Steel fabricators weld machine frames, brackets and vessel parts that are too heavy to turn by hand. The welder waits for the crane, or welds uphill. They need a welding positioner that carries the work on a slotted round table and lifts, tilts and turns it under power, so that each seam lies flat at a comfortable height. One person loads it low and works it from hand and foot controls. Every axis must hold its load when the power fails or the emergency stop is pressed.

It stands indoors at 5 to 40 °C among spatter and grinding dust, and works one shift with a move every few minutes. Many users rent their halls and may not drill the floor. A 1 t crane moves the machine.

The maker is a mid-sized machine builder with machining, sheet-metal, welding and paint departments, and has foundries, forges, moulders, gear cutters and printing bureaus among its suppliers.

| Target | Value |
|---|---|
| Payload | 750 kg |
| Work's moment about tilt axis / rotation axis | 1,500 / 600 Nm |
| Level table above floor | from 900 mm or lower to 1,250 mm or higher |
| Tilt from level, table lowered | at least 120° |
| Work turning clear on the upright table | 2,000 mm across |
| Table | at least 600 mm, for M12 bolts in 14 mm T-slots |
| Rotation | endless, 0.15 to 1.5 rpm |
| Full lift / full tilt | within 25 s / 40 s |
| Welding return | 600 A, continuous |
| Supply | 400 V three-phase, 1.5 kW of motors |
| Floor space, controls set aside | 2.3 x 1.0 m |
| Complete mass | at most 1,000 kg |
| Electrical standard | EN 60204-1 |
| Cost to make | at most €15,000 |
| Volume | 40 a year |

# The design

**Where 750 kg can hang**

1. The work weighs 7.36 kN, so 1,500 Nm puts its centre at most 204 mm from the tilt axis. I estimate another 165 Nm for the head itself: the tilt drive needs 1,665 Nm. The lift is worst with the arm low and the table tipped forward. Work, head and arm then give about 7.36 x 1.24 + 2.0 x 1.1 + 2.7 x 0.45 = 12.5 kNm about the arm's pivot. The last two masses are estimates.

**Lifting without a machined column**

2. A carriage on a vertical column would keep the table level. But the table must stand some 400 mm ahead to tilt, which puts about 7.36 x 0.6 = 4.4 kNm on long machined ways that need covers against spatter. A swing arm needs only two pins and two bearings at its root. The cost aim decides for the arm. The price is that lifting tips the table, and the operator corrects it with the tilt.

3. The arm swings from 5° to 44.5° about a pivot 536 mm above the floor, and is 1,040 mm between axes. About 810 mm would reach the heights, but the tilt motor ends 857 mm behind the tilt axis and would then lie under the pivot, where the electrical cabinet stands. The table's axis passes 85 mm behind the tilt axis, so it stands 85 mm higher when upright.

4. One single-acting cylinder, bore 60 mm, pushes with a lever of 554 mm at the bottom and 455 mm at the top. 12.5 / 0.554 = 22.6 kN, or 80 bar. A screw jack on the same linkage, at the allowed 25 s and about 35% efficiency, takes 22.6 kN x 14 mm/s / 0.35 = 0.9 kW. With two 0.37 kW motors that passes 1.5 kW. The pump needs 0.75 kW. A check valve holds the load, a flow regulator limits lowering, and a rupture valve sits in the cylinder's port.

5. At the 130 bar relief the cylinder gives 36.8 kN. The solid lift beam, 150 x 40 mm, then sees 18.4 kN x 271 mm / 40,000 mm³ = 125 MPa, which S355 bears: at 40 mm thick it yields at 345 MPa. Spherical eyes keep side load off the rod.

**Tilting a load that goes over centre**

6. A tilt cylinder on a 100 mm lever keeps only half of it at the ends of 120°, needs 33 kN there, and wants load-holding valves both ways. A worm gearbox on the tilt axis does not fit: 85 mm is free between cheek and head, and even the 925 Nm unit is 130 mm deep. So the gearmotor sits back in the arm and drives the head by chain, 11 to 21 teeth. Worm and spring brake hold the load without oil.

7. Torque: 2.5 Nm x 1,000 x 0.37 x 21/11 x 0.97 = 1,710 Nm. The chain pulls 1,665 / 0.0852 m = 19.5 kN. A duplex 16B-2 chain of 140 kN gives a safety of 7.2; a single strand of half that strength would leave 3.6. A bearing in the gear plate, beside the drive sprocket, takes most of this load off the gearbox.

8. The gearmotor's cradle slides on eight M12 bolts. Its 16 mm of take-up covers 2% wear of a 1,575 mm chain. Two thrust screws beside the chain bear the pull. Inductive switches end the travel at 0° and 140° against the arm; steel stops follow 2° and 3° beyond.

**Turning slowly, with current through the table**

9. A geared slewing ring would be bearing and gear in one, but I expect it to cost more than two stock taper bearings and a hobbed gear. The 80 mm spindle runs in two 32016 bearings. With the table upright the upper one carries about 7.36 x 240/100 = 17.7 kN.

10. The drive gives 2.5 x 140 x 0.48 x 90/18 x 0.97 = 815 Nm for the required 600. At 1,400 rpm the 700:1 ratio makes 2 rpm. An inverter with tacho feedback serves the slow end.

11. The return current must not cross bearings. Two sprung 400 A shoes run on the gear's underside, and two 70 mm² leads take 300 A each to a lug insulated from the arm. Bonding leads of 25 mm² bridge both pivots against stray current.

**Standing on a floor that may not be drilled**

12. A 450 kg load at its moment limit hangs 340 mm ahead of the tilt axis, at x = 1,376 mm from the pivot. The front pads end at 1,370, so only the machine's own weight resists a knock from the crane. A 2,000 x 900 x 12 mm floor plate reaches 1,645 and weighs 170 kg. The rear pads are welded to it and bars hold the front pads down. The pads also have M16 anchor holes, for use without the floor plate.

**Making 40 a year**

- Cast cheeks or a cast head would need patterns and still be bored, so the structure is laser-cut plate and sawn tube, mostly S355, welded.
- The arm's bearing seats and the column's pin seats are bored after welding, while the pieces are small: column alone, each cheek lying flat. Spherical roller bearings accept the remaining misalignment.
- The pivots' stub pins are turned and ground 42CrMo4. The table gear is hobbed from quenched and tempered 42CrMo4, the pinion is case-hardened 16MnCr5, and the sprockets are induction-hardened C45.
- Covers are flat, folded or rolled sheet, held by screws. Shoe holders and lug pad are phenolic laminate.
- Bought: cylinder, power pack, gearmotors, chain, bearings, seals, shoes, switchgear and controls.

**Cables and hose**

- The cabinet stands between the column plates. Five lines loop from its front into the arm, and a conduit hangs free to the head.
- The oil hose hangs in a loop beside the barrel, so that the barrel's swing bends it and hardly twists it.

**Assembly and service**

1. Weld column, crossmember and lifting eyes into the frame, and fix it to the floor plate.
2. Bolt in the cabinet, then the wired panel and its gasketed covers.
3. Weld the arm; fit power pack, cradle and cylinder; lower it over the column and press in pins and bearings from outside.
4. Build the head on the bench, hang it between the cheeks, then close and tension the chain.
5. Fit case, faceplate and covers; fill, bleed and test.

The chain case slides off along the arm, and the lower chain hood drops out through the belly for oiling. Threads in the pivots' stub pins serve a puller.

The crane takes the machine by four eyes on the legs' outer sides, with the arm lowered and the table upright. I then estimate the centre of mass at x = 630 mm, midway between the eyes, and 330 mm above them, or 440 mm without the floor plate. If only two eyes bear, each sees 4.3 kN x 43 mm / 6,250 mm³ = 30 MPa.

Slings led straight to the hook would press on arm and table. So a loose spreader comes with the machine, a welded frame with its corners 740 x 720 mm apart. Four slings of 1.2 m hang straight down from it, the front ones with their centre lines 38 mm from the tilt bearings' housings. Its ring stands 900 mm above it; that is more than the 440 mm, so the machine cannot tip over in the slings. With some 40 kg of spreader and slings the crane lifts at most 910 kg.

**Check against the brief**

- Payload 750 kg: to be tested; cylinder, lift beam and chain bear it by the sums above.
- Moments: rotation met, 815 Nm for 600. Tilt to be tested, cold: 1,710 Nm is only 3% over the 1,665 needed, on an assumed worm efficiency. If it stalls, the tilt must be geared lower; the 40 s allow a fifth more ratio.
- Level table: met, 774 to 1,412 mm for 900 to 1,250.
- Tilt: met, 135° for 120° with the arm down; 95° at full lift.
- Work on the upright table: met. The axis rises to 1,350 mm, 1,246 above the legs, so 2,490 mm across turns clear, for 2,000.
- Table: met, 700 mm for 600, three 14 mm T-slots.
- Rotation: top speed met, 2 rpm for 1.5, endless; 0.15 rpm to be tested.
- Times: met, 22 s of 25 (1.0 l at 2.7 l/min) and 32 s of 40 (140° at 4.4°/s).
- Return 600 A: to be tested for heating and for equal sharing between the leads; the two shoes are rated for 800 A together.
- Holding without power: to be tested on all axes. Holding the head if the chain parts: missed.
- Supply: met, 1.49 of 1.5 kW.
- Floor space: met, 2.0 x 0.9 m of 2.3 x 1.0.
- Mass: met, under 870 kg of 1,000, with floor plate.
- EN 60204-1: to be tested.
- Cost: not costed; quotes and shop hours must be summed against the €15,000 before release. Swing arm, stock bearings, welded plate and fixed-speed lift and tilt serve it.
- Undrilled floor: met. About the plate's front edge, work at its moment limit tips with less than 1.5 kNm; the machine's own weight holds with about 8.5 kN x 1.0 m = 8.5 kNm.
- One person, loading low: met, table down to 774 mm, pendant for lift, tilt and speed, foot switch for rotation.
- 5 to 40 °C, spatter, dust and one shift's duty: not shown. Oil flow in the cold, heating of cabinet and motors at 40 °C, and wear of chain and seals in dust are still to be worked out.

**Trade-offs I accept, and what must still change**

The model still lacks the spreader, and the second means of holding the head called for below.

- At 750 kg the work's centre may lie only 38 mm above the face; 450 kg may lie at 180 mm.
- The chain alone holds the head. If it parts, the head falls to its stops. Before any work is tilted, a second, independent means of holding the head under full load must be added. Room for it is still to be found: the chain fills the gap on the head's near side, and the far one is 25 mm.
- The limit switches' 2 mm gap changes with the tilt pin's shim and must be gauged at assembly.
- With a worn chain at full take-up, I estimate 5 mm between cradle tube and lowered cylinder.
- The lifting eyes lie below the centre of mass, so the machine may only be lifted with its spreader. That centre is estimated: a first lift, just off the floor, must still show that the machine hangs level.

design.py (build123d, millimetres) builds the pieces and their assembly, and ends with product, the parts list, where each made piece names the folder of its shop programs. Its other words: bodies: what moves as one, the first standing still; joins: how the copies of a body hold; joints: a tree, each at 0 in the pose drawn; loops: pins that close a linkage; couples: gears, screws, belts and cables; followers: pushed along until they touch; springs: their two ends; cables: drawn only; order: each copy with the way it comes from, and how far; show: about six seconds of the product at work; carries: the load of its use; yearly: how many are made in a year; spec: the ratings, loads, sizes and flows of such a product; drives: what moves each axis; tools: tool points with their payload; tolerances: datums, sizes and fits that matter, by piece. Part 1 of 4:

FILE: design.py
"""Three-axis welding positioner, 750 kg: hydraulic lift, chain-driven tilt, geared rotation."""

from math import acos, asin, atan2, cos, degrees, hypot, pi, radians, sin, tan

from build123d import *


# ---------------------------------------------------------------- axes and pose
PIVOT_Z = 536
ARM_LENGTH = 1040
TABLE_BACK = 85  # the table's axis passes this far behind the tilt axis
FACE_Z = 147  # tilt axis to table face
LIFT, LIFT_LOW, LIFT_HIGH = 43, 5, 44.5  # arm above level
TILT, TILT_MOST = 105, 140  # head against arm
SIDES = (-1, 1)  # near, far
LEAD = 1  # lead-in of seats and shaft ends
PITCH = {4: 0.7, 5: 0.8, 6: 1, 8: 1.25, 10: 1.5, 12: 1.75, 16: 2}
CLEAR = {4: 4.5, 5: 5.5, 6: 6.6, 8: 9, 10: 11, 12: 13.5}

# ---------------------------------------------------------------- floor plate and frame
FLOOR_L, FLOOR_W, FLOOR_T, FLOOR_AT = 2000, 900, 12, (645, -15)
PAD_L, PAD_T, PAD_HOLE, PAD_HOLE_X = 110, 12, 18, 30  # anchor hole for M16
PAD_BACK_X, PAD_FRONT_X = -72, 1315
TUBE, TUBE_WALL, TUBE_R = 80, 6, 10
LEG_Y, LEG_BACK, LEG_LENGTH, NOSE_ANGLE = 277, -72, 1346, 45
LEG_Z = FLOOR_T + PAD_T + TUBE / 2
LEG_TOP = LEG_Z + TUBE / 2
SPAN = 2 * LEG_Y - TUBE
CROSS_TUBE_X = (125, -22)
MEMBER_H, MEMBER_X, MEMBER_R = 60, 460, 12
MEMBER_WALL = 10  # bears the heels of the cylinder's lugs
MEMBER_TOP = LEG_Z + MEMBER_H / 2
TOE_L, TOE_W, TOE_H, TOE_WALL, TOE_X = 75, 35, 30, 5, 1300
TOE_BAR_W = 30
SLING_XS, SLING_OUT, SLING_R, SLING_T, SLING_HOLE = (260, 1000), 43, 25, 15, 18  # lifting eyes for 2 t shackles, around the centre of mass
COLUMN_T, COLUMN_Y, COLUMN_R, COLUMN_FRONT = 20, 285, 65, 175
COLUMN_SHOULDER, TIE_D, TIE_WALL = -125, 90, 15
SILL_T, SILL_H, SILL_Z = 8, 50, 136
SILL_L = 2 * (COLUMN_Y - COLUMN_T)
SILL_BOLT_Y, SILL_BOLT_Z = 222, 132

# ---------------------------------------------------------------- cabinet
SHEET, FOLD_R = 2, 2
CABINET_FRONT, CABINET_D, CABINET_W = 160, 210, 500
CABINET_H = 380
CABINET_BACK = CABINET_FRONT - CABINET_D
GLAND_Z, GLAND_YS = 349, [41 * (k - 2.5) for k in range(6)]
GLAND_SIZES = (20, 20, 20, 20, 20, 25)  # EN 62444 metric glands
GLAND_PLAY, BUTTON_HOLE = 0.5, 22.3  # IEC 60947-5-1 panel hole
PANEL_BOLTS = [(s * 215, z) for z in (172, 442) for s in SIDES]
PANEL_W, PANEL_H, PANEL_Z, PANEL_X = 456, 300, 307, 151.2
WINDOW_W, WINDOW_H = 250, 36
RAIL_L, RAIL_ZS, RAIL_SCREW_Y = 440, (255, 408), 170  # EN 60715 top-hat rail
EARTH_AT = {"shell": (-180, 140), "plate": (-205, 335), "cover": (-120, 190)}
EARTH_BAR_AT, EARTH_BAR_W, EARTH_WAYS, EARTH_WAY, EARTH_BAR_SCREW = (-70, 170), 10, 6, 12, 48  # one wire a terminal
FRAME_EARTH_Y = 20  # an M8 thread in each cross tube
FRAME_T, RIM, RIM_SCREW, PLATE_T = 4, 20, 11, 3  # the rear frame, and the gland plate on it
GASKET_T, GASKET_GAP = 3, 2  # closed-cell EPDM, squeezed by a third
GLAND_PLATE_Y, COVER_Y, COVER_W, COVER_H = -205, 33, 398, 344
PLATE_X = CABINET_BACK - GASKET_GAP - PLATE_T
COVER_X = PLATE_X - GASKET_GAP - SHEET
CLINCH_HOLE = 5.4  # for M4
CABINET_Z = LEG_TOP + CABINET_H / 2
REAR_GLANDS = {"pendant": (25, 275), "pedal": (20, 215), "supply": (20, 160)}  # thread, height
ISOLATOR_Z = 405

# ---------------------------------------------------------------- arm
CHEEK_T, CHEEK_Y = 20, 310
INNER_Y = CHEEK_Y - CHEEK_T
ROOT_R, TIP_R, HEEL_Z, HEEL_R = 80, 100, -255, 60
KEEL, KNEE = (327, -285), (672, -226)
COVER_T, COVER_R, COVER_HALF, EDGE_Y = 3, 4, 308, 300
TOP_FROM, TOP_TO, TOP_SCREWS = 14, 705, (60, 360, 660)
BELLY_SCREWS, BELLY_LIP, NOTCH_W, NOTCH_END = (55, 325), 11, 104, 254
CASE_Y, CASE_TOP_SCREW, CASE_CHIN_SCREWS, CASE_GAP = -209, 780, (-375, -35), 1
CASE_WALL_BACK, CASE_SLOT, SHIELD_BACK, SHIELD_TIP, SHIELD_PLAY = -264, 130, -312, -30, 2
EDGE_THREAD = 12
LABEL_W, LABEL_H, LABEL_T, LABEL_AT, RIVET_IN = 138, 106, 0.8, (147, 14), 6
RIVET_D, RIVET_L = 3, 8
LUG_W, LUG_UP, LUG_DOWN, LUG_T, LUG_R, LUG_ALONG = 62, 62, 68, 12, 10, 241
LUG_HOLE, LUG_HOLE_Y, LUG_SCREW_Y, LUG_PLAY = 10, -43, 42, 2
LUG_PAD_T, LUG_MOUNTS, LUG_THREAD, BUSH_D, BUSH_FLANGE = 3, [(s * 18, 16) for s in SIDES], 13, 9, 2
CLIPS, CLIPPED_D, CLIP_BAND, CLIP_TAB, CLIP_REACH = [(370, -10), (845, 0)], 9, 1.5, 2, 15  # cable clips on the far cheek
ARM_BONDS, BOND_THREAD, BOND_D = [(325, -245), (365, -245)], 11, 9  # bonding leads of 25 mm2
ARM_TUBE_AT = (125, 40)
BEAM_W, BEAM_H, BEAM_AT = 150, 40, (540, 66)
BRACKET_W, BRACKET_H, BRACKET_T, BRACKET_Z = 90, 100, 12, 10
PACK_Y, PACK_BOLTS = -15, [(s * 22, -24) for s in SIDES]
PACK_X = ARM_TUBE_AT[0] + TUBE / 2 + BRACKET_T

# ---------------------------------------------------------------- pivots: four sealed spherical roller bearings
BEARING_ID, BEARING_OD, BEARING_W = 50, 90, 23  # 22210; they bear 2 degrees of misalignment between the weldments
HOUSING_D, HOUSING_L, HOUSING_COLLAR, HOUSING_LIP, HOUSING_LIP_D, WELD_PLAY = 106, 34, 124, 3, 82, 0.4
HOUSING_IN = 2  # it stands so far inside the cheek
HOUSING_Y = INNER_Y - HOUSING_IN
BORE_GROOVE_D, BORE_GROOVE_W = 93.5, 3.15  # DIN 472, 90 x 3
PIN_GROOVE_D, PIN_GROOVE_W = 47, 2.15  # DIN 471, 50 x 2
PIN_COLLAR, PIN_SHANK, PIN_PRESS = 60, 38, 0.03  # p6: about 35 kN draws it, and bearing and circlips keep it in
BEARING_PRESS, CUP_PRESS = 0.02, 0.04  # m5 on shafts, M7 in housings, N7 for the taper cups
PIN_SHIM = 1  # chosen on assembly, to take up the weldments' widths
PIN_Y = COLUMN_Y + PIN_SHIM
PIN_COLLAR_L = HOUSING_Y + HOUSING_LIP - PIN_Y
PIN_END = HOUSING_Y + HOUSING_L - PIN_Y
BEARING_Y = HOUSING_Y + HOUSING_LIP
ARM_PULLER, TILT_PULLER, PULLER_THREAD = 16, 12, 24  # threads for drawing the pins, and their depth

# ---------------------------------------------------------------- lift cylinder
BASE_PIN = (540, 127)
BEAM_PIN = (560, 18)
CLEVIS_D, CLEVIS_PLAY, CLEVIS_R, CLEVIS_T = 20, 0.05, 27, 12
CLEVIS_GAP, BASE_LUG_FOOT, BASE_LUG_TOE, BASE_LUG_HEEL = 26, 40, 14, 2
BEAM_LUG_W, BEAM_LUG_R = 70, 24
RAM_EYE_R, RAM_EYE_W, BALL_D, BALL_W = 26, 21, 33, 25  # both eyes hold a spherical plain bearing GE 20 FW
CLIP_GROOVE_D, CLIP_GROOVE_W, CLIP_FLOAT, CLIP_END = 19, 1.3, 0.2, 4  # DIN 471, 20 x 1.2
BARREL_D, BARREL_L, ROD_D = 70, 446, 40
BARREL_BORE, CAP_L, GUIDE_L, PISTON_L, CLOSED_L = 60, 41, 28, 22, 475
PORT_Z, PORT_Y = 34, 70  # in the cap, above the piston's whole stroke
MANIFOLD_L, PACK_PORT_L, PACK_PORT_Z = 130, 45, -25
HOSE_D, HOSE_BORE = 13, 6  # ISO 11237 R17, 210 bar, least bend radius 50, 400 long between its ferrules
BANJO_D, BANJO_L, BANJO_IN = 17, 50, 10  # its DIN 7642 ends: ferrule, reach from the port's axis, and the eye's middle under the bolt's top
BARREL_BANJO_TURN, PACK_BANJO_TURN = 25, 25  # forward from the barrel's axis, and toward the far cheek; both are tightened at half lift

# ---------------------------------------------------------------- tilt drive
CHAIN_ANGLE = 8.4
CRADLE_BOLTS = [(x, s * 82) for x in (-327, -417) for s in SIDES]
CRADLE_T, CRADLE_FRONT, CRADLE_BACK, CRADLE_HALF, CRADLE_R = 15, -297, -452, 102, 6
SHIM_T, SHIM_W = 1, 36  # chosen on assembly
CRADLE_Y = INNER_Y - SHIM_T
SLOT_W, SLOT_TRAVEL, TAKE_UP = 14, 20, 16  # the take-up covers 2% of chain wear
CRADLE_SLOTS = [(x + TAKE_UP - SLOT_TRAVEL / 2, z) for x, z in CRADLE_BOLTS]
PUSH_SCREW_L = 60
CRADLE_TUBE, CRADLE_TUBE_X = 70, -396  # the tube stands clear of the lowered cylinder over the whole take-up
JACK_SCREWS = [(-333, s * 42) for s in SIDES]
BAR_W, BAR_T, BAR_X, BAR_SCREW_Z, BAR_SCREW_Y = 30, 20, -277, 92, 281
GEAR_PLATE_Y, GEAR_PLATE_T, GEAR_PLATE_FLARE = -182, 25, -340
THRUST_T, THRUST_Z, THRUST_BACK, THRUST_NOSE, EAR_L, EAR_OVER = 20, 107, -400, -160, 25, 14
THRUST_Y, EAR_X = GEAR_PLATE_Y - GEAR_PLATE_T / 2, BAR_X - BAR_W / 2
HOOD_FRONT, HOOD_GAP, HOOD_WRAP, HOOD_SCREWS = -404, 2, 89.5, (-470, -560)
SPACER_D, SPACER_WALL = 22, 4
SPACER_L = INNER_Y + GEAR_PLATE_Y - GEAR_PLATE_T
CHAIN_GUIDE_D, CHAIN_GUIDE_BORE, CHAIN_GUIDE_RELIEF, CHAIN_GUIDE_PLAY = 28, 22.5, 1.75, 0.3  # on the front spacers
CHAIN_GUIDE_L = SPACER_L - 1
WORM_PILOT, WORM_PILOT_L, WORM_BOLT_R, WORM_BOLTS, WORM_SHAFT = 130, 3, 82.5, 8, 60
TILT_MOTOR_AT = (-205, -40)  # from the output shaft
CHAIN_PITCH, ROLLER_D, ROLLER_W, ROW_W, ROW_PITCH, LINK_H = 25.4, 15.88, 17.02, 15.8, 31.88, 20.6  # ISO 606 16B-2
CHAIN_Y, CHAIN_LINKS, CHAIN_CENTRES, CHAIN_W = -248, 62, 582.7, 68
CHAIN_PIN, CHAIN_FASTENER = 8.28, 5.4  # the connecting link stands so much further out, toward the cheek
SEAT_R, TOOTH_BEVEL = 8.15, (2, 6)
BIG_TEETH, BIG_TIP, BIG_HUB = 21, 182, 124
SMALL_TEETH, SMALL_TIP, SMALL_HUB, SMALL_L = 11, 100, 62, 67
SMALL_Y = GEAR_PLATE_Y - WORM_PILOT_L - BEARING_W
BIG_SPIGOT, BIG_SPIGOT_L, BIG_BOLT_R, BIG_BOLTS, BIG_DOWEL = 60, 10, 45, 6, 12
TILT_SPLINE, TURN_SPLINE, SPLINE_GAP = (8, 42, 48, 8), (6, 28, 34, 7), 0.6  # ISO 14: number, root, tip, width
SPLINE_GROOVE_D, SPLINE_GROOVE_W = 39.5, 1.85  # DIN 471, 42 x 1.75
SLIP = 0.04  # play of pilots and splined bores
SWITCH_R, SWITCH_HOLES, SWITCH_THREAD, FLAG_ANGLE = 84, 13, 11, 265
SWITCH_H = 16  # from the cheek to the sensing face
FLAG_W, FLAG_H, FLAG_GAP = 12, 16, 2  # it passes in front of the sensing faces
FLAG_LEAD = degrees(asin(FLAG_H / 2 / SWITCH_R))  # a switch trips when the flag's edge reaches its middle
SWITCH_ANGLES = (FLAG_ANGLE + FLAG_LEAD, FLAG_ANGLE - TILT_MOST - FLAG_LEAD)
STOP_R, STOP_L, STOP_W, STOP_H, STOP_TILTS = 125, 30, 40, 22, (TILT_MOST + 3, -2)  # steel stops behind the switches
STOP_HOLE, STOP_HOLE_Z = 11, 9  # the switches' cable passes through the block

# ---------------------------------------------------------------- head
HEAD_T, HEAD_NEAR = 15, -205
HEAD_FAR = 265
FLAG_L = INNER_Y - SWITCH_H - FLAG_GAP - HEAD_FAR
HEAD_BACK, HEAD_FRONT, HEAD_TOP, HEAD_CHIN, HEAD_HEEL, HEAD_HEEL_R = -168, 157, 115, -100, -140, 60
HEAD_W, HEAD_MID = HEAD_FAR - HEAD_NEAR - 2 * HEAD_T, (HEAD_FAR + HEAD_NEAR) / 2
WALL_T, VENT_D, VENT_YS, VENT_Z = 10, 10, (-165, 30), 42
DECK_T, DECK_TOP = 20, 74
DECK_Z = DECK_TOP - DECK_T
BACK_WALL_T, RIB_T, RIB_Z = 8, 10, -55
HUB_D, HUB_SPIGOT, HUB_L = 90, 80, 40
SPOT_D, SPOT_DEPTH = BIG_HUB + 4, 1  # the sprocket's seat, faced after welding
BIG_Y = HEAD_NEAR + SPOT_DEPTH
BIG_L = COLUMN_Y + BIG_Y
HEAD_BOND = (115, -75)
QUILL_D, QUILL_BORE, QUILL_Z = 150, 112, -70
TAPER_ID, TAPER_OD, TAPER_W, CUP_W = 80, 125, 29, 22  # 32016
UPPER_SEAT, LOWER_SEAT, SEAL_ID, SEAL_W = 31, -40, 100, 12
NIPPLE_Z, NIPPLE_ANGLE = -10, -45
FLANGE_D, FLANGE_Z, FLANGE_T, FLANGE_BOLT_R, DOWEL_D, DOWEL_ANGLE = 140, 77, 15, 57, 8, 60
SPINDLE_Z, SPINDLE_THREAD, SPINDLE_PITCH, RELIEF_D, RELIEF_W = -88, 16, 2, 77, 6  # M80 x 2
SPIGOT_D, SPINDLE_BORE = 55, 24
MODULE, GEAR_TEETH, PINION_TEETH, BACKLASH, PINION_ANGLE = 4, 90, 18, 0.15, 42
GEAR_T, GEAR_FACE, GEAR_HUB = 39.5, 30, 320  # the teeth end under the gear cover
PINION_T, PINION_Z, PINION_HUB, PINION_RECESS = 49, 64, (52, 16), (40, 12)
ROOT_FILLET = {GEAR_TEETH: 1.5, PINION_TEETH: 2}  # as an ISO 53 hob leaves them
QUENCH_R = 0.5
END_WASHER_D, END_WASHER_T = 38, 5
GEAR_CENTRES = MODULE * (GEAR_TEETH + PINION_TEETH) / 2
MOTOR_PILOT, MOTOR_BOLT_R, TURN_SHAFT_D = 80, 55, 40
SHOES = [(-45, s * 145) for s in SIDES]
SHOE_D, SHOE_L, SHOE_STEM_Z, SHOE_PLAY, SHOE_TRAVEL = 30, 28, -12, 0.5, 5
HOLDER_D, HOLDER_FLANGE, HOLDER_T, HOLDER_UP, HOLDER_DOWN, HOLDER_SCREW = 38, 66, 8, 24, 40, 26
SPRING_D, SPRING_WIRE, SPRING_COILS, SPRING_FREE, SPRING_POCKET = 24, 2.2, 5, 48, 25
GUARD_X, GUARD_R, GUARD_ARC, GUARD_END = -117, 192, 144, 12
GUARD_H = HEAD_TOP - DECK_TOP - COVER_T
GREASE_D, GREASE_ANGLE, GREASE_DOWN = 8, 124, 8  # the teeth are greased through this hole: round the guard's bend, and below its middle
ROOF_PLAY, ROOF_SCREW_XS, ROOF_THREAD = 1.5, (-140, 125), 10  # the gear cover
GUARD_FRONT, GUARD_HALF, GUARD_NOTCH, GUARD_SCREWS = -130, 188, 84, [(-145, s * 179) for s in SIDES]
CLAMP_AT, CLAMP_SPAN, CLAMP_H, LEAD_D = (-25, -85), 29, 29, 15  # grips the welding leads

# ---------------------------------------------------------------- faceplate
FACE_D, FACE_T, FACE_EDGE = 700, 24.5, 1.5
FACE_SLOTS, FACE_SLOT_W, FACE_SLOT_FROM = 3, 14, 62  # DIN 650, for M12 bolts
TEE_W, TEE_H = 24, 9
FACE_BOLTS, FACE_BOLT_R, FACE_BOLT_ANGLE = 6, 112, 30
GROOVE_RS, GROOVE_BALL, GROOVE_DEPTH = range(50, 326, 25), 3, 0.6
SINK = {4: (8, 5), 8: (15, 9), 10: (18, 11), 12: (20, 13)}  # counterbores for ISO 4762: diameter, depth
GEAR_Z = FACE_Z - FACE_T - GEAR_T
RECESS_D, RECESS_H = FLANGE_D + 1, FLANGE_Z + FLANGE_T - GEAR_Z
SPRING_L = GEAR_Z - SHOE_L - (DECK_Z - HOLDER_DOWN + HOLDER_T)
HOLDER_STOP = GEAR_Z - SHOE_L - SHOE_TRAVEL - DECK_Z

# ---------------------------------------------------------------- pendant and foot switch
PENDANT_W, PENDANT_L, PENDANT_H, PENDANT_R, PENDANT_SLOPE = 200, 260, 93, 8, 10
PENDANT_AT, PENDANT_TURN, PENDANT_GLAND = (-181, -306), 5, (0, 22)
PENDANT_FOOT, PENDANT_FEET = 14, [(a * 68, b * 98) for a in SIDES for b in SIDES]
LID_L = PENDANT_L / cos(radians(PENDANT_SLOPE))
LID_SCREWS = [(a * 90, b * 120) for a in SIDES for b in SIDES]
HANDLE_X, HANDLE_Y, HANDLE_SPAN, HANDLE_H = 86, 0, 140, 42
STICK_H = HANDLE_H - 6  # the handles guard the joysticks
CONTROLS = {"start": (-45, -88), "reset": (-45, -35), "speed": (35, -47), "lift": (-45, 30), "tilt": (-45, 90), "stop": (44, 66)}
PEDAL_AT, PEDAL_TURN = (-30, -366), -10


# ================================================================ geometry
def polar(r, angle, centre=(0, 0)):
    return (centre[0] + r * cos(radians(angle)), centre[1] + r * sin(radians(angle)))


def ring(r, count, start=0, centre=(0, 0)):
    return [polar(r, start + 360 * k / count, centre) for k in range(count)]


def touch(point, centre, r, hand):
    """The angle at which a line from point touches the circle; hand 1 goes round it anticlockwise."""
    dx, dy = point[0] - centre[0], point[1] - centre[1]
    return degrees(atan2(dy, dx) + hand * acos(r / hypot(dx, dy)))


def side(y, x=0, z=0):
    """For a plate drawn in x and z, with its thickness running toward -y."""
    return Pos(x, y, z) * Rot(90, 0, 0)


def outward(s, y, x=0, z=0):
    return Pos(x, s * y, z) * Rot(-90 * s, 0, 0)


def front(x, y=0, z=0):
    return Plane((x, y, z), (0, 1, 0), (1, 0, 0)).location


def back(x, y=0, z=0):
    return Plane((x, y, z), (0, -1, 0), (-1, 0, 0)).location


def under(x, y, z):
    return Pos(x, y, z) * Rot(180, 0, 0)


def spot(place, x=0, y=0, z=0):
    return (place * Pos(x, y, z)).position


def broken(corners):
    """Corners (diameter, z) of a turned outline; a third number chamfers that corner."""
    points = []
    for k, (d, z, *edge) in enumerate(corners):
        if not edge:
            points.append((d, z))
            continue
        for other in (corners[k - 1], corners[(k + 1) % len(corners)]):
            way = Vector((other[0] - d) / 2, other[1] - z).normalized() * edge[0]
            points.append((d + 2 * way.X, z + way.Y))
    return points


def turned(corners):
    """Half section of a turned piece."""
    with BuildSketch(Plane.XZ) as section:
        Polygon(*[(d / 2, z) for d, z in broken(corners)], align=None)
    return section.sketch


def folded(t, *run):
    """Edge view of a sheet: straight lengths and (angle, inside radius) bends in turn; a positive angle folds up."""
    at, heading = (0, 0), 0
    with BuildSketch(Plane.XZ) as edge:
        with BuildLine():
            Line(at, (0, t))
            for step in run:
                if isinstance(step, tuple):
                    angle, r = step
                    hand = 1 if angle > 0 else -1
                    radii = (r + t, r) if angle > 0 else (r, r + t)
                    centre = polar(radii[0], heading + 90 * hand, at)
                    for radius in radii:
                        CenterArc(centre, radius, heading - 90 * hand, angle)
                    heading += angle
                    at = polar(radii[0], heading - 90 * hand, centre)
                else:
                    for start in (at, polar(t, heading + 90, at)):
                        Line(start, polar(step, heading, start))
                    at = polar(step, heading, at)
            Line(at, polar(t, heading + 90, at))
        make_face()
    return edge.sketch


def box_section(w, h, wall, plane, r=TUBE_R):
    with BuildSketch(plane) as section:
        RectangleRounded(w, h, r)
        RectangleRounded(w - 2 * wall, h - 2 * wall, r - wall, mode=Mode.SUBTRACT)
    return section.sketch


def point_length(d):
    return d / 2 / tan(radians(59))


def core_depth(d, thread):
    """Depth of a blind tapping hole's full diameter."""
    return thread + 3 * PITCH[d]


class BlindHole(BasePartObject):
    """A drilled hole down -z, ending in the drill's point."""

    def __init__(self, d, depth):
        with BuildPart() as hole:
            revolve(turned([(0, 0), (d, 0), (d, -depth), (0, -depth - point_length(d))]), Axis.Z)
        super().__init__(hole.part, mode=Mode.SUBTRACT)


class TappedHole(BasePartObject):
    """A blind metric thread down -z."""

    def __init__(self, d, thread):
        core, depth = d - PITCH[d], core_depth(d, thread)
        with BuildPart() as hole:
            revolve(turned([(0, 0), (d, 0), (d, -thread), (core, -thread), (core, -depth), (0, -depth - point_length(core))]), Axis.Z)
        super().__init__(hole.part, mode=Mode.SUBTRACT)


UP = (Align.CENTER, Align.CENTER, Align.MIN)
DOWN = (Align.CENTER, Align.CENTER, Align.MAX)


def circles(part, d):
    return part.edges().filter_by(GeomType.CIRCLE).filter_by(lambda e: abs(e.radius - d / 2) < 1e-4)


# ---------------------------------------------------------------- frames of the links, and of the cheeks' edges
ARM = Pos(0, 0, PIVOT_Z) * Rot(0, -LIFT, 0)
TIP = ARM * Pos(ARM_LENGTH, 0, 0)
CRADLE = TIP * Rot(0, -CHAIN_ANGLE, 0)
HEAD = TIP * Rot(0, TILT, 0)
TABLE = HEAD * Pos(-TABLE_BACK, 0, 0)
PINION_AT = polar(GEAR_CENTRES, PINION_ANGLE, (-TABLE_BACK, 0))
MOTOR_HOLES = ring(MOTOR_BOLT_R, 8, -45)
MOTOR_BOLTS = MOTOR_HOLES[:5]  # those that the table gear leaves free

TOP_ANGLE = degrees(asin((TIP_R - ROOT_R) / ARM_LENGTH))
TOP_L = ARM_LENGTH * cos(radians(TOP_ANGLE))
BELLY_ANGLE = degrees(atan2(KNEE[1] - KEEL[1], KNEE[0] - KEEL[0]))
BELLY_L = hypot(KNEE[0] - KEEL[0], KNEE[1] - KEEL[1])
CHIN_NORMAL = touch(KNEE, (ARM_LENGTH, 0), TIP_R, 1)
CHIN_L = (Vector(polar(TIP_R, CHIN_NORMAL, (ARM_LENGTH, 0))) - Vector(KNEE)).length
TOP_EDGE = Rot(0, -TOP_ANGLE, 0) * Pos(0, 0, ROOT_R)
BELLY_EDGE = Pos(KEEL[0], 0, KEEL[1]) * Rot(0, -BELLY_ANGLE, 0) * Rot(180, 0, 0)
CHIN_EDGE = Pos(ARM_LENGTH, 0, 0) * Rot(0, -CHIN_NORMAL - 90, 0) * under(0, 0, -TIP_R)


# ================================================================ floor plate and frame
def make_floor_plate():
    with BuildPart() as part:
        Box(FLOOR_L, FLOOR_W, FLOOR_T, align=UP)
    return part.part


def make_toe_angle():
    with BuildPart() as part:
        with BuildSketch(Plane.YZ):
            Polygon((0, 0), (TOE_W, 0), (TOE_W, TOE_WALL), (TOE_WALL, TOE_WALL), (TOE_WALL, TOE_H), (0, TOE_H), align=None)
        extrude(amount=TOE_L / 2, both=True)
    return part.part


def make_toe_bar():
    with BuildPart() as part:
        Box(TOE_BAR_W, TUBE, TOE_H - PAD_T)
    return part.part


def make_foot_pad():
    with BuildPart() as part:
        Box(PAD_L, TUBE, PAD_T, align=UP)
        with Locations((PAD_HOLE_X, 0)):
            Hole(PAD_HOLE / 2)
    return part.part


def make_leg():
    with BuildPart() as part:
        extrude(box_section(TUBE, TUBE, TUBE_WALL, Plane.YZ), LEG_LENGTH + TUBE, dir=(1, 0, 0))
        split(bisect_by=Plane((LEG_LENGTH, 0, 0), z_dir=(cos(radians(NOSE_ANGLE)), 0, sin(radians(NOSE_ANGLE)))), keep=Keep.BOTTOM)
    return part.part


def make_lifting_eye():
    """Stands out from a leg's side, so that its sling passes outside the arm; the origin lies on the leg"""
    with BuildPart() as part:
        with BuildSketch():
            with BuildLine():
                Polyline((SLING_OUT, SLING_R), (0, SLING_R), (0, -SLING_R), (SLING_OUT, -SLING_R))
                ThreePointArc((SLING_OUT, -SLING_R), (SLING_OUT + SLING_R, 0), (SLING_OUT, SLING_R))
            make_face()
        extrude(amount=SLING_T / 2, both=True)
        with Locations((SLING_OUT, 0)):
            Hole(SLING_HOLE / 2)
    return part.part


def make_cross_tube():
    with BuildPart() as part:
        extrude(box_section(TUBE, TUBE, TUBE_WALL, Plane.XZ), SPAN / 2, both=True)
        with Locations((0, FRAME_EARTH_Y, TUBE / 2)):
            Hole(8 / 2, TUBE_WALL)  # M8
    return part.part


def make_crossmember():
    with BuildPart() as part:
        extrude(box_section(TUBE, MEMBER_H, MEMBER_WALL, Plane.XZ, MEMBER_R), SPAN / 2, both=True)
    return part.part


def make_base_lug():
    """Sits over the crossmember's front corner; the origin is the pin."""
    x, top, foot = MEMBER_X + TUBE / 2 - BASE_PIN[0], MEMBER_TOP - BASE_PIN[1], MEMBER_TOP - BASE_PIN[1] - BASE_LUG_FOOT
    toe = (x - BASE_LUG_TOE, top)
    heel = (x + BASE_LUG_HEEL, foot)
    lower, upper = polar(CLEVIS_R, touch(heel, (0, 0), CLEVIS_R, 1)), polar(CLEVIS_R, touch(toe, (0, 0), CLEVIS_R, -1))
    with BuildPart() as part:
        with BuildSketch():
            with BuildLine():
                Polyline(upper, toe, (x - MEMBER_R, top))
                RadiusArc((x - MEMBER_R, top), (x, top - MEMBER_R), MEMBER_R)
                Polyline((x, top - MEMBER_R), (x, foot), heel, lower)
                ThreePointArc(lower, polar(CLEVIS_R, 45), upper)
            make_face()
        extrude(amount=CLEVIS_T)
        Hole(CLEVIS_D / 2)
    return part.part


def make_column_plate():
    foot, shoulder = LEG_TOP - PIVOT_Z, (COLUMN_FRONT, COLUMN_SHOULDER)
    tangent = polar(COLUMN_R, touch(shoulder, (0, 0), COLUMN_R, 1))
    with BuildPart() as part:
        with BuildSketch():
            with BuildLine():
                Polyline((-COLUMN_R, 0), (-COLUMN_R, foot), (COLUMN_FRONT, foot), shoulder, tangent)
                ThreePointArc(tangent, (0, COLUMN_R), (-COLUMN_R, 0))
            make_face()
        extrude(amount=COLUMN_T)
        Hole(BEARING_ID / 2)
        chamfer(circles(part, BEARING_ID), LEAD)
    return part.part


def make_column_tie():
    with BuildPart() as part:
        Cylinder(TIE_D / 2, SILL_L)
        Hole(TIE_D / 2 - TIE_WALL)
    return part.part


def make_sill():
    with BuildPart() as part:
        Box(SILL_L, SILL_H, SILL_T)
        with Locations(*[(s * SILL_BOLT_Y, SILL_BOLT_Z - SILL_Z) for s in SIDES]):
            Hole(CLEAR[8] / 2)
    return part.part


# ================================================================ cabinet
FOLD = SHEET + FOLD_R
SHELL_H = CABINET_H - 2 * SHEET
SHELL_D = CABINET_D - FRAME_T
SHELL_RUN = (SHELL_D - FOLD, (90, FOLD_R), CABINET_W - 2 * FOLD, (90, FOLD_R), SHELL_D - FOLD)
SHELL_HOLES = [
    *[(y, GLAND_Z, d + GLAND_PLAY) for y, d in zip(GLAND_YS, GLAND_SIZES)],
    *[(y, z, CLEAR[8]) for y, z in PANEL_BOLTS],
    *[(s * SILL_BOLT_Y, SILL_BOLT_Z, CLEAR[8]) for s in SIDES],
]
SHELL = Pos(CABINET_BACK + FRAME_T, -CABINET_W / 2, CABINET_Z) * Rot(-90, 0, 0)


def round_rim(w, h, columns):
    """Screws along the top and the bottom of a cover, and one in the middle of each side."""
    x, y = w / 2 - RIM_SCREW, h / 2 - RIM_SCREW
    return [(x * (2 * k / (columns - 1) - 1), s * y) for s in SIDES for k in range(columns)] + [(s * x, 0) for s in SIDES]


PLATE_SCREWS, COVER_SCREWS = round_rim(CABINET_W, CABINET_H, 4), round_rim(COVER_W, COVER_H, 3)
COVER_THREADS = [(x - COVER_Y, y) for x, y in COVER_SCREWS]


def make_cabinet_shell():
    """Front wall and both sides, in one fold."""
    with BuildPart() as part:
        extrude(folded(SHEET, *SHELL_RUN), SHELL_H / 2, both=True)
        for y, z, d in [*SHELL_HOLES, (*EARTH_AT["shell"], 6)]:
            with Locations(SHELL.inverse() * front(CABINET_FRONT, y, z)):
                Hole(d / 2, SHEET)
    return part.part


def cabinet_plan():
    with BuildSketch() as plan:
        Rectangle(SHELL_D, CABINET_W, align=(Align.MAX, Align.CENTER))
        fillet(plan.vertices().group_by(Axis.X)[-1], FOLD)
    return plan.sketch


def make_cabinet_end():
    """The roof"""
    with BuildPart() as part:
        extrude(cabinet_plan(), SHEET)
    return part.part


def make_cabinet_floor():
    with BuildPart() as part:
        extrude(cabinet_plan(), SHEET)
        with Locations(*[(x - CABINET_FRONT, FRAME_EARTH_Y) for x in CROSS_TUBE_X]):
            Hole(CLEAR[8] / 2)
    return part.part


def rim(w, h, t, screws, hole):
    """A closed band round an opening, with its screw holes."""
    with BuildPart() as part:
        with BuildSketch():
            RectangleRounded(w, h, FOLD_R)
            RectangleRounded(w - 2 * RIM, h - 2 * RIM, FOLD, mode=Mode.SUBTRACT)
        extrude(amount=t)
        with Locations(*screws):
            Hole(hole / 2)
    return part.part


def make_cabinet_frame():
    """Welded all round to shell, roof and floor: a flat seat for the gasket, tapped M5"""
    return rim(CABINET_W, CABINET_H, FRAME_T, PLATE_SCREWS, 5)


def make_plate_gasket():
    return rim(CABINET_W, CABINET_H, GASKET_T, PLATE_SCREWS, CLEAR[5])


def make_cover_gasket():
    return rim(COVER_W, COVER_H, GASKET_T, COVER_SCREWS, CLEAR[5])


COVER_STUD, PLATE_STUD = ((middle - EARTH_AT[name][0], EARTH_AT[name][1] - CABINET_Z) for name, middle in (("cover", COVER_Y), ("plate", 0)))


def make_service_cover():
    with BuildPart() as part:
        with BuildSketch():
            RectangleRounded(COVER_W, COVER_H, FOLD_R)
            with Locations(*COVER_SCREWS):
                Circle(CLEAR[5] / 2, mode=Mode.SUBTRACT)
        extrude(amount=SHEET)
        with Locations(COVER_STUD):
            Hole(6 / 2)
    return part.part


def make_gland_plate():
    """Closes the whole back, and stays on with the main switch and the cables while the service cover is off"""
    with BuildPart() as part:
        with BuildSketch():
            RectangleRounded(CABINET_W, CABINET_H, FOLD_R)
            with Locations((-COVER_Y, 0)):
                RectangleRounded(COVER_W - 2 * RIM, COVER_H - 2 * RIM, FOLD, mode=Mode.SUBTRACT)
            with Locations(*PLATE_SCREWS):
                Circle(CLEAR[5] / 2, mode=Mode.SUBTRACT)
            for d, z in [*[(d + GLAND_PLAY, z) for d, z in REAR_GLANDS.values()], (BUTTON_HOLE, ISOLATOR_Z)]:
                with Locations((-GLAND_PLATE_Y, z - CABINET_Z)):
                    Circle(d / 2, mode=Mode.SUBTRACT)
        extrude(amount=PLATE_T)
        with Locations(*COVER_THREADS):
            Hole(5 / 2)  # M5
        with Locations(PLATE_STUD):
            Hole(6 / 2)
    return part.part


RAIL_SCREWS = [(s * RAIL_SCREW_Y, z) for z in RAIL_ZS for s in SIDES]
EARTH_BAR_SCREWS = [(EARTH_BAR_AT[0] + s * EARTH_BAR_SCREW, EARTH_BAR_AT[1]) for s in SIDES]


def make_panel():
    with BuildPart() as part:
        with BuildSketch():
            RectangleRounded(PANEL_W, PANEL_H, FOLD)
            with Locations((0, GLAND_Z - PANEL_Z)):
                SlotOverall(WINDOW_W + WINDOW_H, WINDOW_H, mode=Mode.SUBTRACT)
        extrude(amount=SHEET)
        for d, places in ((CLEAR[8], PANEL_BOLTS), (CLINCH_HOLE, RAIL_SCREWS + EARTH_BAR_SCREWS)):
            with Locations(*[(-y, z - PANEL_Z) for y, z in places]):
                Hole(d / 2)
    return part.part


# ================================================================ arm
CHEEK_PLACES = {-1: side(-INNER_Y), 1: side(CHEEK_Y)}
CHEEK_BOLTS = [polar(hypot(x, z), degrees(atan2(z, x)) + CHAIN_ANGLE, (ARM_LENGTH, 0)) for x, z in CRADLE_BOLTS]
RIVETS = [(a * (LABEL_W / 2 - RIVET_IN), b * (LABEL_H / 2 - RIVET_IN)) for a in SIDES for b in SIDES]
SWITCH_SCREWS = [polar(s * SWITCH_HOLES, angle + 90, polar(SWITCH_R, angle, (ARM_LENGTH, 0))) for angle in SWITCH_ANGLES for s in SIDES]
TOP_HOLES = {s: [TOP_EDGE * Pos(x, s * EDGE_Y, 0) for x in TOP_SCREWS] for s in SIDES}
BELLY_HOLES = {s: [BELLY_EDGE * Pos(x, -s * EDGE_Y, 0) for x in BELLY_SCREWS] for s in SIDES}
CASE_HOLES = [TOP_EDGE * Pos(CASE_TOP_SCREW, -EDGE_Y, 0), *[CHIN_EDGE * Pos(x, EDGE_Y, 0) for x in CASE_CHIN_SCREWS]]
LUG_SEAT = BELLY_EDGE * under(LUG_ALONG, 0, 0) * side(INNER_Y)
FAR_THREADS = [  # size, depth, place on the far cheek's inner face
    *[(4, SWITCH_THREAD, at) for at in SWITCH_SCREWS],
    *[(6, EDGE_THREAD, (x, z + CLIP_REACH)) for x, z in CLIPS],
    *[(8, BOND_THREAD, at) for at in ARM_BONDS],
    *[(6, LUG_THREAD, (at.X, at.Z)) for at in (spot(LUG_SEAT, *mount) for mount in LUG_MOUNTS)],
]


def edge_holes(s):
    """Where the covers' screws enter a cheek's edge, in the cheek's own frame."""
    return [CHEEK_PLACES[s].inverse() * hole for hole in TOP_HOLES[s] + BELLY_HOLES[s] + (CASE_HOLES if s < 0 else [])]


def cheek_outline():
    tip = (ARM_LENGTH, 0)
    with BuildSketch() as outline:
        with BuildLine():
            Polyline((-ROOT_R, 0), (-ROOT_R, HEEL_Z), KEEL, KNEE, polar(TIP_R, CHIN_NORMAL, tip))
            ThreePointArc(polar(TIP_R, CHIN_NORMAL, tip), polar(TIP_R, 0, tip), polar(TIP_R, 90 + TOP_ANGLE, tip))
            Line(polar(TIP_R, 90 + TOP_ANGLE, tip), polar(ROOT_R, 90 + TOP_ANGLE))
            RadiusArc(polar(ROOT_R, 90 + TOP_ANGLE), (-ROOT_R, 0), -ROOT_R)
        make_face()
        fillet(outline.vertices().sort_by_distance((-ROOT_R, HEEL_Z, 0))[0], HEEL_R)
        with Locations((0, 0), tip):
            Circle((HOUSING_D + WELD_PLAY) / 2, mode=Mode.SUBTRACT)
    return outline.sketch


def make_near_cheek():
    with BuildPart() as part:
        extrude(cheek_outline(), CHEEK_T)
        with Locations(*CHEEK_BOLTS):
            Hole(CLEAR[12] / 2)
        with Locations(*edge_holes(-1)):
            TappedHole(6, EDGE_THREAD)
        with Locations((*LABEL_AT, CHEEK_T)), Locations(*RIVETS):
            BlindHole(RIVET_D, RIVET_L)
    return part.part


def make_far_cheek():
    with BuildPart() as part:
        extrude(cheek_outline(), CHEEK_T)
        with Locations(*CHEEK_BOLTS):
            Hole(CLEAR[12] / 2)
        with Locations(*edge_holes(1)):
            TappedHole(6, EDGE_THREAD)
        for d, depth, at in FAR_THREADS:
            with Locations((*at, CHEEK_T)):
                TappedHole(d, depth)
    return part.part


def make_arm_tube():
    with BuildPart() as part:
        extrude(box_section(TUBE, TUBE, TUBE_WALL, Plane.XZ), INNER_Y, both=True)
    return part.part


def make_lift_beam():
    with BuildPart() as part:
        Box(BEAM_W, 2 * INNER_Y, BEAM_H)
    return part.part


def make_beam_lug():
    root = [(s * BEAM_LUG_W / 2, BEAM_AT[1] - BEAM_H / 2 - BEAM_PIN[1]) for s in SIDES]
    flanks = [polar(BEAM_LUG_R, touch(corner, (0, 0), BEAM_LUG_R, -s)) for corner, s in zip(root, SIDES)]
    with BuildPart() as part:
        with BuildSketch():
            with BuildLine():
                Polyline(flanks[0], *root, flanks[1])
                ThreePointArc(flanks[1], (0, -BEAM_LUG_R), flanks[0])
            make_face()
        extrude(amount=CLEVIS_T)
        Hole(CLEVIS_D / 2)
    return part.part


def make_pack_bracket():
    with BuildPart() as part:
        Box(BRACKET_W, BRACKET_H, BRACKET_T, align=UP)
        with Locations(*[(y, z - BRACKET_Z) for y, z in PACK_BOLTS]):
            Hole(CLEAR[10] / 2)
    return part.part


def make_return_lug():
    """Takes the welding set's return cable below the belly, and the leads from the shoes above it."""
    with BuildPart() as part:
        with BuildSketch():
            with Locations((0, (LUG_UP - LUG_DOWN) / 2)):
                RectangleRounded(LUG_W, LUG_UP + LUG_DOWN, LUG_R)
        extrude(amount=LUG_T)
        with Locations((0, LUG_HOLE_Y)):
            Hole(LUG_HOLE / 2)
        with Locations((0, LUG_SCREW_Y)):
            Hole(10 / 2)  # M10
        with Locations(*LUG_MOUNTS):
            Hole(BUSH_D / 2)
    return part.part


LUG_PAD_W, LUG_PAD_L = LUG_W + 2 * LUG_PLAY, LUG_UP + LUG_PLAY


def make_lug_pad():
    """Insulates the return lug from the arm, so that the bearings offer the welding current no way back"""
    with BuildPart() as part:
        Box(LUG_PAD_W, LUG_PAD_L, LUG_PAD_T, align=(Align.CENTER, Align.MIN, Align.MIN))
        with Locations(*LUG_MOUNTS):
            Hole(BUSH_D / 2)
    return part.part


def make_tension_bar():
    with BuildPart() as part:
        Box(BAR_W, BAR_T, 2 * CRADLE_HALF)
        with Locations(*[front(0, BAR_SCREW_Y - INNER_Y + BAR_T / 2, s * BAR_SCREW_Z) for s in SIDES]):
            Hole(8 / 2)  # M8
    return part.part


def make_stop_block():
    """On the far cheek: a lug of the head meets one side or the other if a limit switch fails"""
    with BuildPart() as part:
        Box(STOP_L, STOP_W, STOP_H, align=UP)
        with Locations(front(0, 0, STOP_HOLE_Z)):
            Hole(STOP_HOLE / 2)
    return part.part


COLLAR_Z = HOUSING_IN + CHEEK_T
HOUSING_OUTSIDE = [
    (HOUSING_D, 0, LEAD), (HOUSING_D, COLLAR_Z), (HOUSING_COLLAR, COLLAR_Z), (HOUSING_COLLAR, COLLAR_Z + 1.5),
    (HOUSING_D, HOUSING_L - 3), (HOUSING_D, HOUSING_L, LEAD),
]
BORE_GROOVE_Z, HOUSING_BORE = HOUSING_LIP + BEARING_W, BEARING_OD - BEARING_PRESS


def make_bearing_housing():
    with BuildPart() as part:
        revolve(turned([(HOUSING_LIP_D, 0), *HOUSING_OUTSIDE, (HOUSING_BORE, HOUSING_L, LEAD), (HOUSING_BORE, HOUSING_LIP), (HOUSING_LIP_D, HOUSING_LIP)]), Axis.Z)
        with Locations((0, 0, BORE_GROOVE_Z)):
            Cylinder(BORE_GROOVE_D / 2, BORE_GROOVE_W, align=UP, mode=Mode.SUBTRACT)
    return part.part


PIN_GROOVE_Z = PIN_COLLAR_L + BEARING_W


def pin_outline(stock=0):
    shank, seat = BEARING_ID + PIN_PRESS + stock, BEARING_ID + BEARING_PRESS + stock
    return [
        (0, -PIN_SHANK), (shank, -PIN_SHANK, LEAD + stock / 2), (shank, 0), (PIN_COLLAR, 0), (PIN_COLLAR, PIN_COLLAR_L),
        (seat, PIN_COLLAR_L), (seat, PIN_END, LEAD + stock / 2), (0, PIN_END),
    ]

def pivot_pin(thread):
    with BuildPart() as part:
        revolve(turned(pin_outline()), Axis.Z)
        with BuildSketch(Plane.XY.offset(PIN_GROOVE_Z)):
            Circle(PIN_COLLAR / 2)
            Circle(PIN_GROOVE_D / 2, mode=Mode.SUBTRACT)
        extrude(amount=PIN_GROOVE_W, mode=Mode.SUBTRACT)
        with Locations((0, 0, PIN_END)):
            TappedHole(thread, PULLER_THREAD)
    return part.part


def make_arm_pin():
    return pivot_pin(ARM_PULLER)


def make_tilt_pin():
    return pivot_pin(TILT_PULLER)


CLIP_AT = CLEVIS_GAP / 2 + CLEVIS_T + CLIP_FLOAT  # from a cylinder pin's middle to its circlip


def make_rod_pin():
    """It stands still in its lugs, since the eye's lined bearing turns more easily. The barrel's pin is the same."""
    with BuildPart() as part:
        Cylinder((CLEVIS_D - CLEVIS_PLAY) / 2, 2 * (CLIP_AT + CLIP_END))
        chamfer(part.edges().filter_by(GeomType.CIRCLE), LEAD)
        with BuildSketch(Plane.XY.offset(CLIP_AT), Plane.XY.offset(-CLIP_AT - CLIP_GROOVE_W)):
            Circle(CLEVIS_D)
            Circle(CLIP_GROOVE_D / 2, mode=Mode.SUBTRACT)
        extrude(amount=CLIP_GROOVE_W, mode=Mode.SUBTRACT)
    return part.part


def make_top_cover():
    with BuildPart() as part:
        with BuildSketch():
            with Locations(((TOP_FROM + TOP_TO) / 2, 0)):
                RectangleRounded(TOP_TO - TOP_FROM, 2 * COVER_HALF, COVER_T)
            with Locations(*[(x, s * EDGE_Y) for x in TOP_SCREWS for s in SIDES]):
                Circle(CLEAR[6] / 2, mode=Mode.SUBTRACT)
        extrude(amount=COVER_T)
    return part.part


BELLY_RUN = (BELLY_L - COVER_T - COVER_R, (90, COVER_R), BELLY_LIP)


def belly_openings():
    """The notch that the cylinder swings in, the return lug's slot and the screw holes."""
    with BuildSketch() as openings:
        SlotOverall(2 * NOTCH_END, NOTCH_W)
        with Locations((LUG_ALONG, LUG_PAD_T + LUG_T / 2 - INNER_Y)):
            Rectangle(LUG_W + 2 * LUG_PLAY, LUG_T + 2 * LUG_PLAY)
        with Locations(*[(x, s * EDGE_Y) for x in BELLY_SCREWS for s in SIDES]):
            Circle(CLEAR[6] / 2)
    return openings.sketch


def make_belly_cover():
    with BuildPart() as part:
        extrude(folded(COVER_T, *BELLY_RUN), COVER_HALF, both=True)
        extrude(belly_openings(), COVER_T, mode=Mode.SUBTRACT)
    return part.part


CASE_FROM, CASE_W = TOP_TO + CASE_GAP, COVER_HALF + CASE_Y
CASE_RUN = (TOP_L - CASE_FROM, ((90 + TOP_ANGLE - CHIN_NORMAL) % 360, TIP_R), CHIN_L - 2 * CASE_GAP)
CASE = TOP_EDGE * under(CASE_FROM, CASE_Y, SHEET)


def make_case_strip():
    """Rim of the chain case, wrapped round the near cheek's tip."""
    with BuildPart() as part:
        extrude(folded(SHEET, *CASE_RUN), CASE_W, dir=(0, 1, 0))
        with Locations(*[CASE.inverse() * hole for hole in CASE_HOLES]):
            Hole(CLEAR[6] / 2, 2 * SHEET)
    return part.part


CASE_SLIDE = Rot(0, 0, TOP_ANGLE - CHAIN_ANGLE)


def make_case_wall():
    """Its slot lets the case slide off along the arm's top, under the faceplate"""
    top, chin = 90 + TOP_ANGLE - CHAIN_ANGLE, CHIN_NORMAL - CHAIN_ANGLE
    ends = [(CASE_WALL_BACK, (TIP_R - CASE_WALL_BACK * cos(radians(a))) / sin(radians(a))) for a in (top, chin)]
    with BuildPart() as part:
        with BuildSketch():
            with BuildLine():
                Polyline(polar(TIP_R, top), *ends, polar(TIP_R, chin))
                ThreePointArc(polar(TIP_R, chin), (TIP_R, 0), polar(TIP_R, top))
            make_face()
            with Locations(CASE_SLIDE * Pos(CASE_WALL_BACK, 0)):
                SlotCenterToCenter(-2 * CASE_WALL_BACK, CASE_SLOT, mode=Mode.SUBTRACT)
        extrude(amount=SHEET)
    return part.part


def make_chain_shield():
    """Fills the case wall's slot, and the gap from there to the gear plate"""
    ends = (Align.MIN, Align.CENTER)
    with BuildPart() as part:
        with BuildSketch():
            with Locations(CASE_SLIDE * Pos(SHIELD_BACK, 0)):
                Rectangle(SHIELD_TIP - SHIELD_BACK, CASE_SLOT - 2 * SHIELD_PLAY, align=ends)
            with Locations((SHIELD_BACK, 0)):
                Rectangle(EAR_X + EAR_L - SHIELD_BACK, 2 * THRUST_Z - THRUST_T, align=ends)
                Rectangle(-SHIELD_BACK, 2 * THRUST_Z - THRUST_T, align=ends, mode=Mode.INTERSECT)
            Circle(BIG_HUB / 2 + 2 * SHIELD_PLAY, mode=Mode.SUBTRACT)
        extrude(amount=SHEET)
    return part.part


def make_rating_plate():
    with BuildPart() as part:
        with BuildSketch():
            RectangleRounded(LABEL_W, LABEL_H, 2)
            with Locations(*RIVETS):
                Circle(RIVET_D / 2 + 0.15, mode=Mode.SUBTRACT)
        extrude(amount=LABEL_T)
    return part.part


# ================================================================ tilt drive
def cradle_slots():
    """With a new chain the bolts stand near the back of these."""
    with BuildSketch() as slots:
        with Locations(*CRADLE_SLOTS):
            SlotCenterToCenter(SLOT_TRAVEL, SLOT_W)
    return slots.sketch


def make_cradle_end():
    with BuildPart() as part:
        with BuildSketch():
            with Locations(((CRADLE_FRONT + CRADLE_BACK) / 2, 0)):
                RectangleRounded(CRADLE_FRONT - CRADLE_BACK, 2 * CRADLE_HALF, CRADLE_R)
        extrude(amount=CRADLE_T)
        extrude(cradle_slots(), CRADLE_T, mode=Mode.SUBTRACT)
        with Locations(*JACK_SCREWS):
            Hole(6 / 2)  # M6
    return part.part


WORM_AT = (-CHAIN_CENTRES, 0)
WORM_HOLES = ring(WORM_BOLT_R, WORM_BOLTS, 180 / WORM_BOLTS)
HOOD_HOLES = [Pos(x, THRUST_Y, s * CRADLE_HALF) * Rot(90 - 90 * s, 0, 0) for s in SIDES for x in HOOD_SCREWS]
PLATE_EDGE_HOLES = [side(GEAR_PLATE_Y).inverse() * hole for hole in HOOD_HOLES]


def make_gear_plate():
    """Carries the gearmotor, and the bearing that takes the chain's pull off it"""
    wide = THRUST_Z + THRUST_T / 2
    upper = [(CRADLE_FRONT, wide), (GEAR_PLATE_FLARE, wide), (THRUST_BACK, CRADLE_HALF), (-CHAIN_CENTRES, CRADLE_HALF)]
    lower = [(x, -z) for x, z in upper[::-1]]
    with BuildPart() as part:
        with BuildSketch():
            with BuildLine():
                Polyline(*lower, *upper)
                ThreePointArc(upper[-1], polar(CRADLE_HALF, 180, WORM_AT), lower[0])
            make_face()
            with Locations(WORM_AT):
                Circle(HOUSING_BORE / 2, mode=Mode.SUBTRACT)
        extrude(amount=GEAR_PLATE_T)
        chamfer(circles(part, HOUSING_BORE).sort_by(Axis.Z)[-1], LEAD)
        with Locations(WORM_AT):
            Cylinder((WORM_PILOT + SLIP) / 2, WORM_PILOT_L + LEAD / 2, align=UP, mode=Mode.SUBTRACT)
        extrude(cradle_slots(), GEAR_PLATE_T, mode=Mode.SUBTRACT)
        with Locations(WORM_AT), Locations(*WORM_HOLES):
            Hole(CLEAR[10] / 2)
        with Locations(*PLATE_EDGE_HOLES):
            TappedHole(6, EDGE_THREAD)
    return part.part


def make_thrust_bracket():
    """Stands on the near cheek beside the chain; the screw in its ear bears the chain's pull on the gear plate"""
    back, nose, ear = SPACER_L - SHIELD_PLAY, INNER_Y + CASE_Y - SHEET - SHIELD_PLAY, INNER_Y + THRUST_Y + EAR_OVER
    with BuildPart() as part:
        with BuildSketch() as outline:
            Polygon((THRUST_BACK, 0), (THRUST_NOSE, 0), (THRUST_NOSE, nose), (EAR_X + EAR_L, nose), (EAR_X + EAR_L, ear), (EAR_X, ear), (EAR_X, back), (THRUST_BACK, back), align=None)
            fillet(outline.vertices().filter_by(lambda v: THRUST_BACK < v.X < THRUST_NOSE), SHIELD_PLAY)
        extrude(amount=THRUST_T)
        with Locations(front(EAR_X, INNER_Y + THRUST_Y, THRUST_T / 2)):
            Hole(10 / 2)  # M10
    return part.part


HOOD_RUN = (HOOD_FRONT + CHAIN_CENTRES, (HOOD_WRAP, CRADLE_HALF))
HOOD_W = INNER_Y + GEAR_PLATE_Y - 2 * HOOD_GAP
HOOD_Y = (GEAR_PLATE_Y - INNER_Y) / 2
HOODS = [Pos(HOOD_FRONT, HOOD_Y, 0) * Rot(turn, 0, 0) * Pos(0, 0, -CRADLE_HALF - SHEET) * Rot(0, 0, 180) for turn in (0, 180)]
HOOD_PUNCHES = [(HOOD_FRONT - x, s * (THRUST_Y - HOOD_Y)) for x in HOOD_SCREWS for s in SIDES]


def make_chain_hood():
    """Two of these guard the drive sprocket. The lower one drops out through the belly, for fitting and oiling the chain"""
    with BuildPart() as part:
        extrude(folded(SHEET, *HOOD_RUN), HOOD_W / 2, both=True)
        with Locations(*HOOD_PUNCHES):
            Hole(CLEAR[6] / 2, 2 * SHEET)
    return part.part


CRADLE_TUBE_L = CRADLE_Y - CRADLE_T - GEAR_PLATE_Y


def make_cradle_tube():
    with BuildPart() as part:
        extrude(box_section(CRADLE_TUBE, CRADLE_TUBE, TUBE_WALL, Plane.XZ), CRADLE_TUBE_L / 2, both=True)
    return part.part


def make_spacer():
    with BuildPart() as part:
        Cylinder(SPACER_D / 2, SPACER_L, align=UP)
        Hole(SPACER_D / 2 - SPACER_WALL)
    return part.part


def make_chain_guide():
    """A sleeve that rolls on a front spacer: it leads one strand, and keeps it off the steel when it is slack"""
    with BuildPart() as part:
        Cylinder(CHAIN_GUIDE_D / 2, CHAIN_GUIDE_L)
        Hole(CHAIN_GUIDE_BORE / 2)
        chamfer(circles(part, CHAIN_GUIDE_BORE), CHAIN_GUIDE_RELIEF)  # clears the spacer's tack welds, either way round
    return part.part


def pitch_radius(teeth):
    return CHAIN_PITCH / 2 / sin(pi / teeth)


def tooth_gap(teeth, tip):
    """One ISO 606 gap on +x, run out past the tips: the seat's end, a flank's end, and the flank's radius."""
    half, flank_r = (130 - 90 / teeth) / 2, 0.12 * ROLLER_D * (teeth + 2)
    seat = polar(SEAT_R, 180 - half, (pitch_radius(teeth), 0))
    centre = polar(flank_r, 180 - half, seat)
    sweep = next(a for a in range(90) if hypot(*polar(flank_r, a - half, centre)) > tip / 2 + 1)
    return seat, polar(flank_r, sweep - half, centre), flank_r


def tooth_gaps(teeth, tip):
    seat, end, flank_r = tooth_gap(teeth, tip)
    flip = lambda p: (p[0], -p[1])
    with BuildSketch() as gap:
        with BuildLine():
            RadiusArc(flip(end), flip(seat), -flank_r)
            ThreePointArc(flip(seat), (pitch_radius(teeth) - SEAT_R, 0), seat)
            RadiusArc(seat, end, -flank_r)
            ThreePointArc(end, (tip / 2 + 3, 0), flip(end))
        make_face()
    with BuildSketch() as gaps:
        with PolarLocations(0, teeth):
            add(gap.sketch)
    return gaps.sketch


def tooth_rows(hub, tip, middle):
    """Turned outline of both rows, with their sides bevelled toward the tips."""
    across, down = TOOTH_BEVEL
    corners = []
    for s in SIDES:
        a, b = (middle + s * ROW_PITCH / 2 + e * ROW_W / 2 for e in SIDES)
        corners += [(hub, a), (tip - 2 * down, a), (tip, a + across), (tip, b - across), (tip - 2 * down, b), (hub, b)]
    return corners


BIG_ROWS, SMALL_ROWS = BIG_Y - CHAIN_Y, SMALL_Y - CHAIN_Y
BIG_SEAT_L, BIG_BORE = PIN_SHANK + 2, 40
BIG_DOWELS = ring(BIG_BOLT_R, BIG_BOLTS, 180 / BIG_BOLTS)[::2]


def make_tilt_sprocket():
    """Screwed and dowelled to the head's near side; it carries that side's tilt pin too"""
    with BuildPart() as part:
        revolve(turned([
            (0, -BIG_SPIGOT_L), (BIG_SPIGOT - SLIP, -BIG_SPIGOT_L, LEAD), (BIG_SPIGOT - SLIP, 0), (BIG_HUB, 0), *tooth_rows(BIG_HUB, BIG_TIP, BIG_ROWS),
            (BIG_HUB, BIG_L), (BEARING_ID, BIG_L, LEAD), (BEARING_ID, BIG_L - BIG_SEAT_L), (0, BIG_L - BIG_SEAT_L)]), Axis.Z)
        Hole(BIG_BORE / 2)
        extrude(tooth_gaps(BIG_TEETH, BIG_TIP), BIG_L, mode=Mode.SUBTRACT)
        with Locations(*[(*at, BIG_L) for at in ring(BIG_BOLT_R, BIG_BOLTS)]):
            CounterBoreHole(CLEAR[12] / 2, SINK[12][0] / 2, SINK[12][1])
        with Locations(*BIG_DOWELS):
            Hole(BIG_DOWEL / 2)
    return part.part


def spline_grooves(spline):
    count, _, tip, width = spline
    with BuildSketch() as grooves:
        with PolarLocations(0, count):
            RectangleRounded(tip / 2 + SPLINE_GAP, width + SLIP, QUENCH_R, align=(Align.MIN, Align.CENTER))
    return grooves.sketch


def spline_ribs(spline, z):
    count, _, tip, width = spline
    with BuildSketch(Plane.XY.offset(z)) as ribs:
        with PolarLocations(0, count):
            Rectangle(tip, width, align=(Align.MIN, Align.CENTER))
        Circle(tip / 2, mode=Mode.INTERSECT)
    return ribs.sketch


SMALL_BORE, PINION_BORE = TILT_SPLINE[1] + SLIP, TURN_SPLINE[1] + SLIP
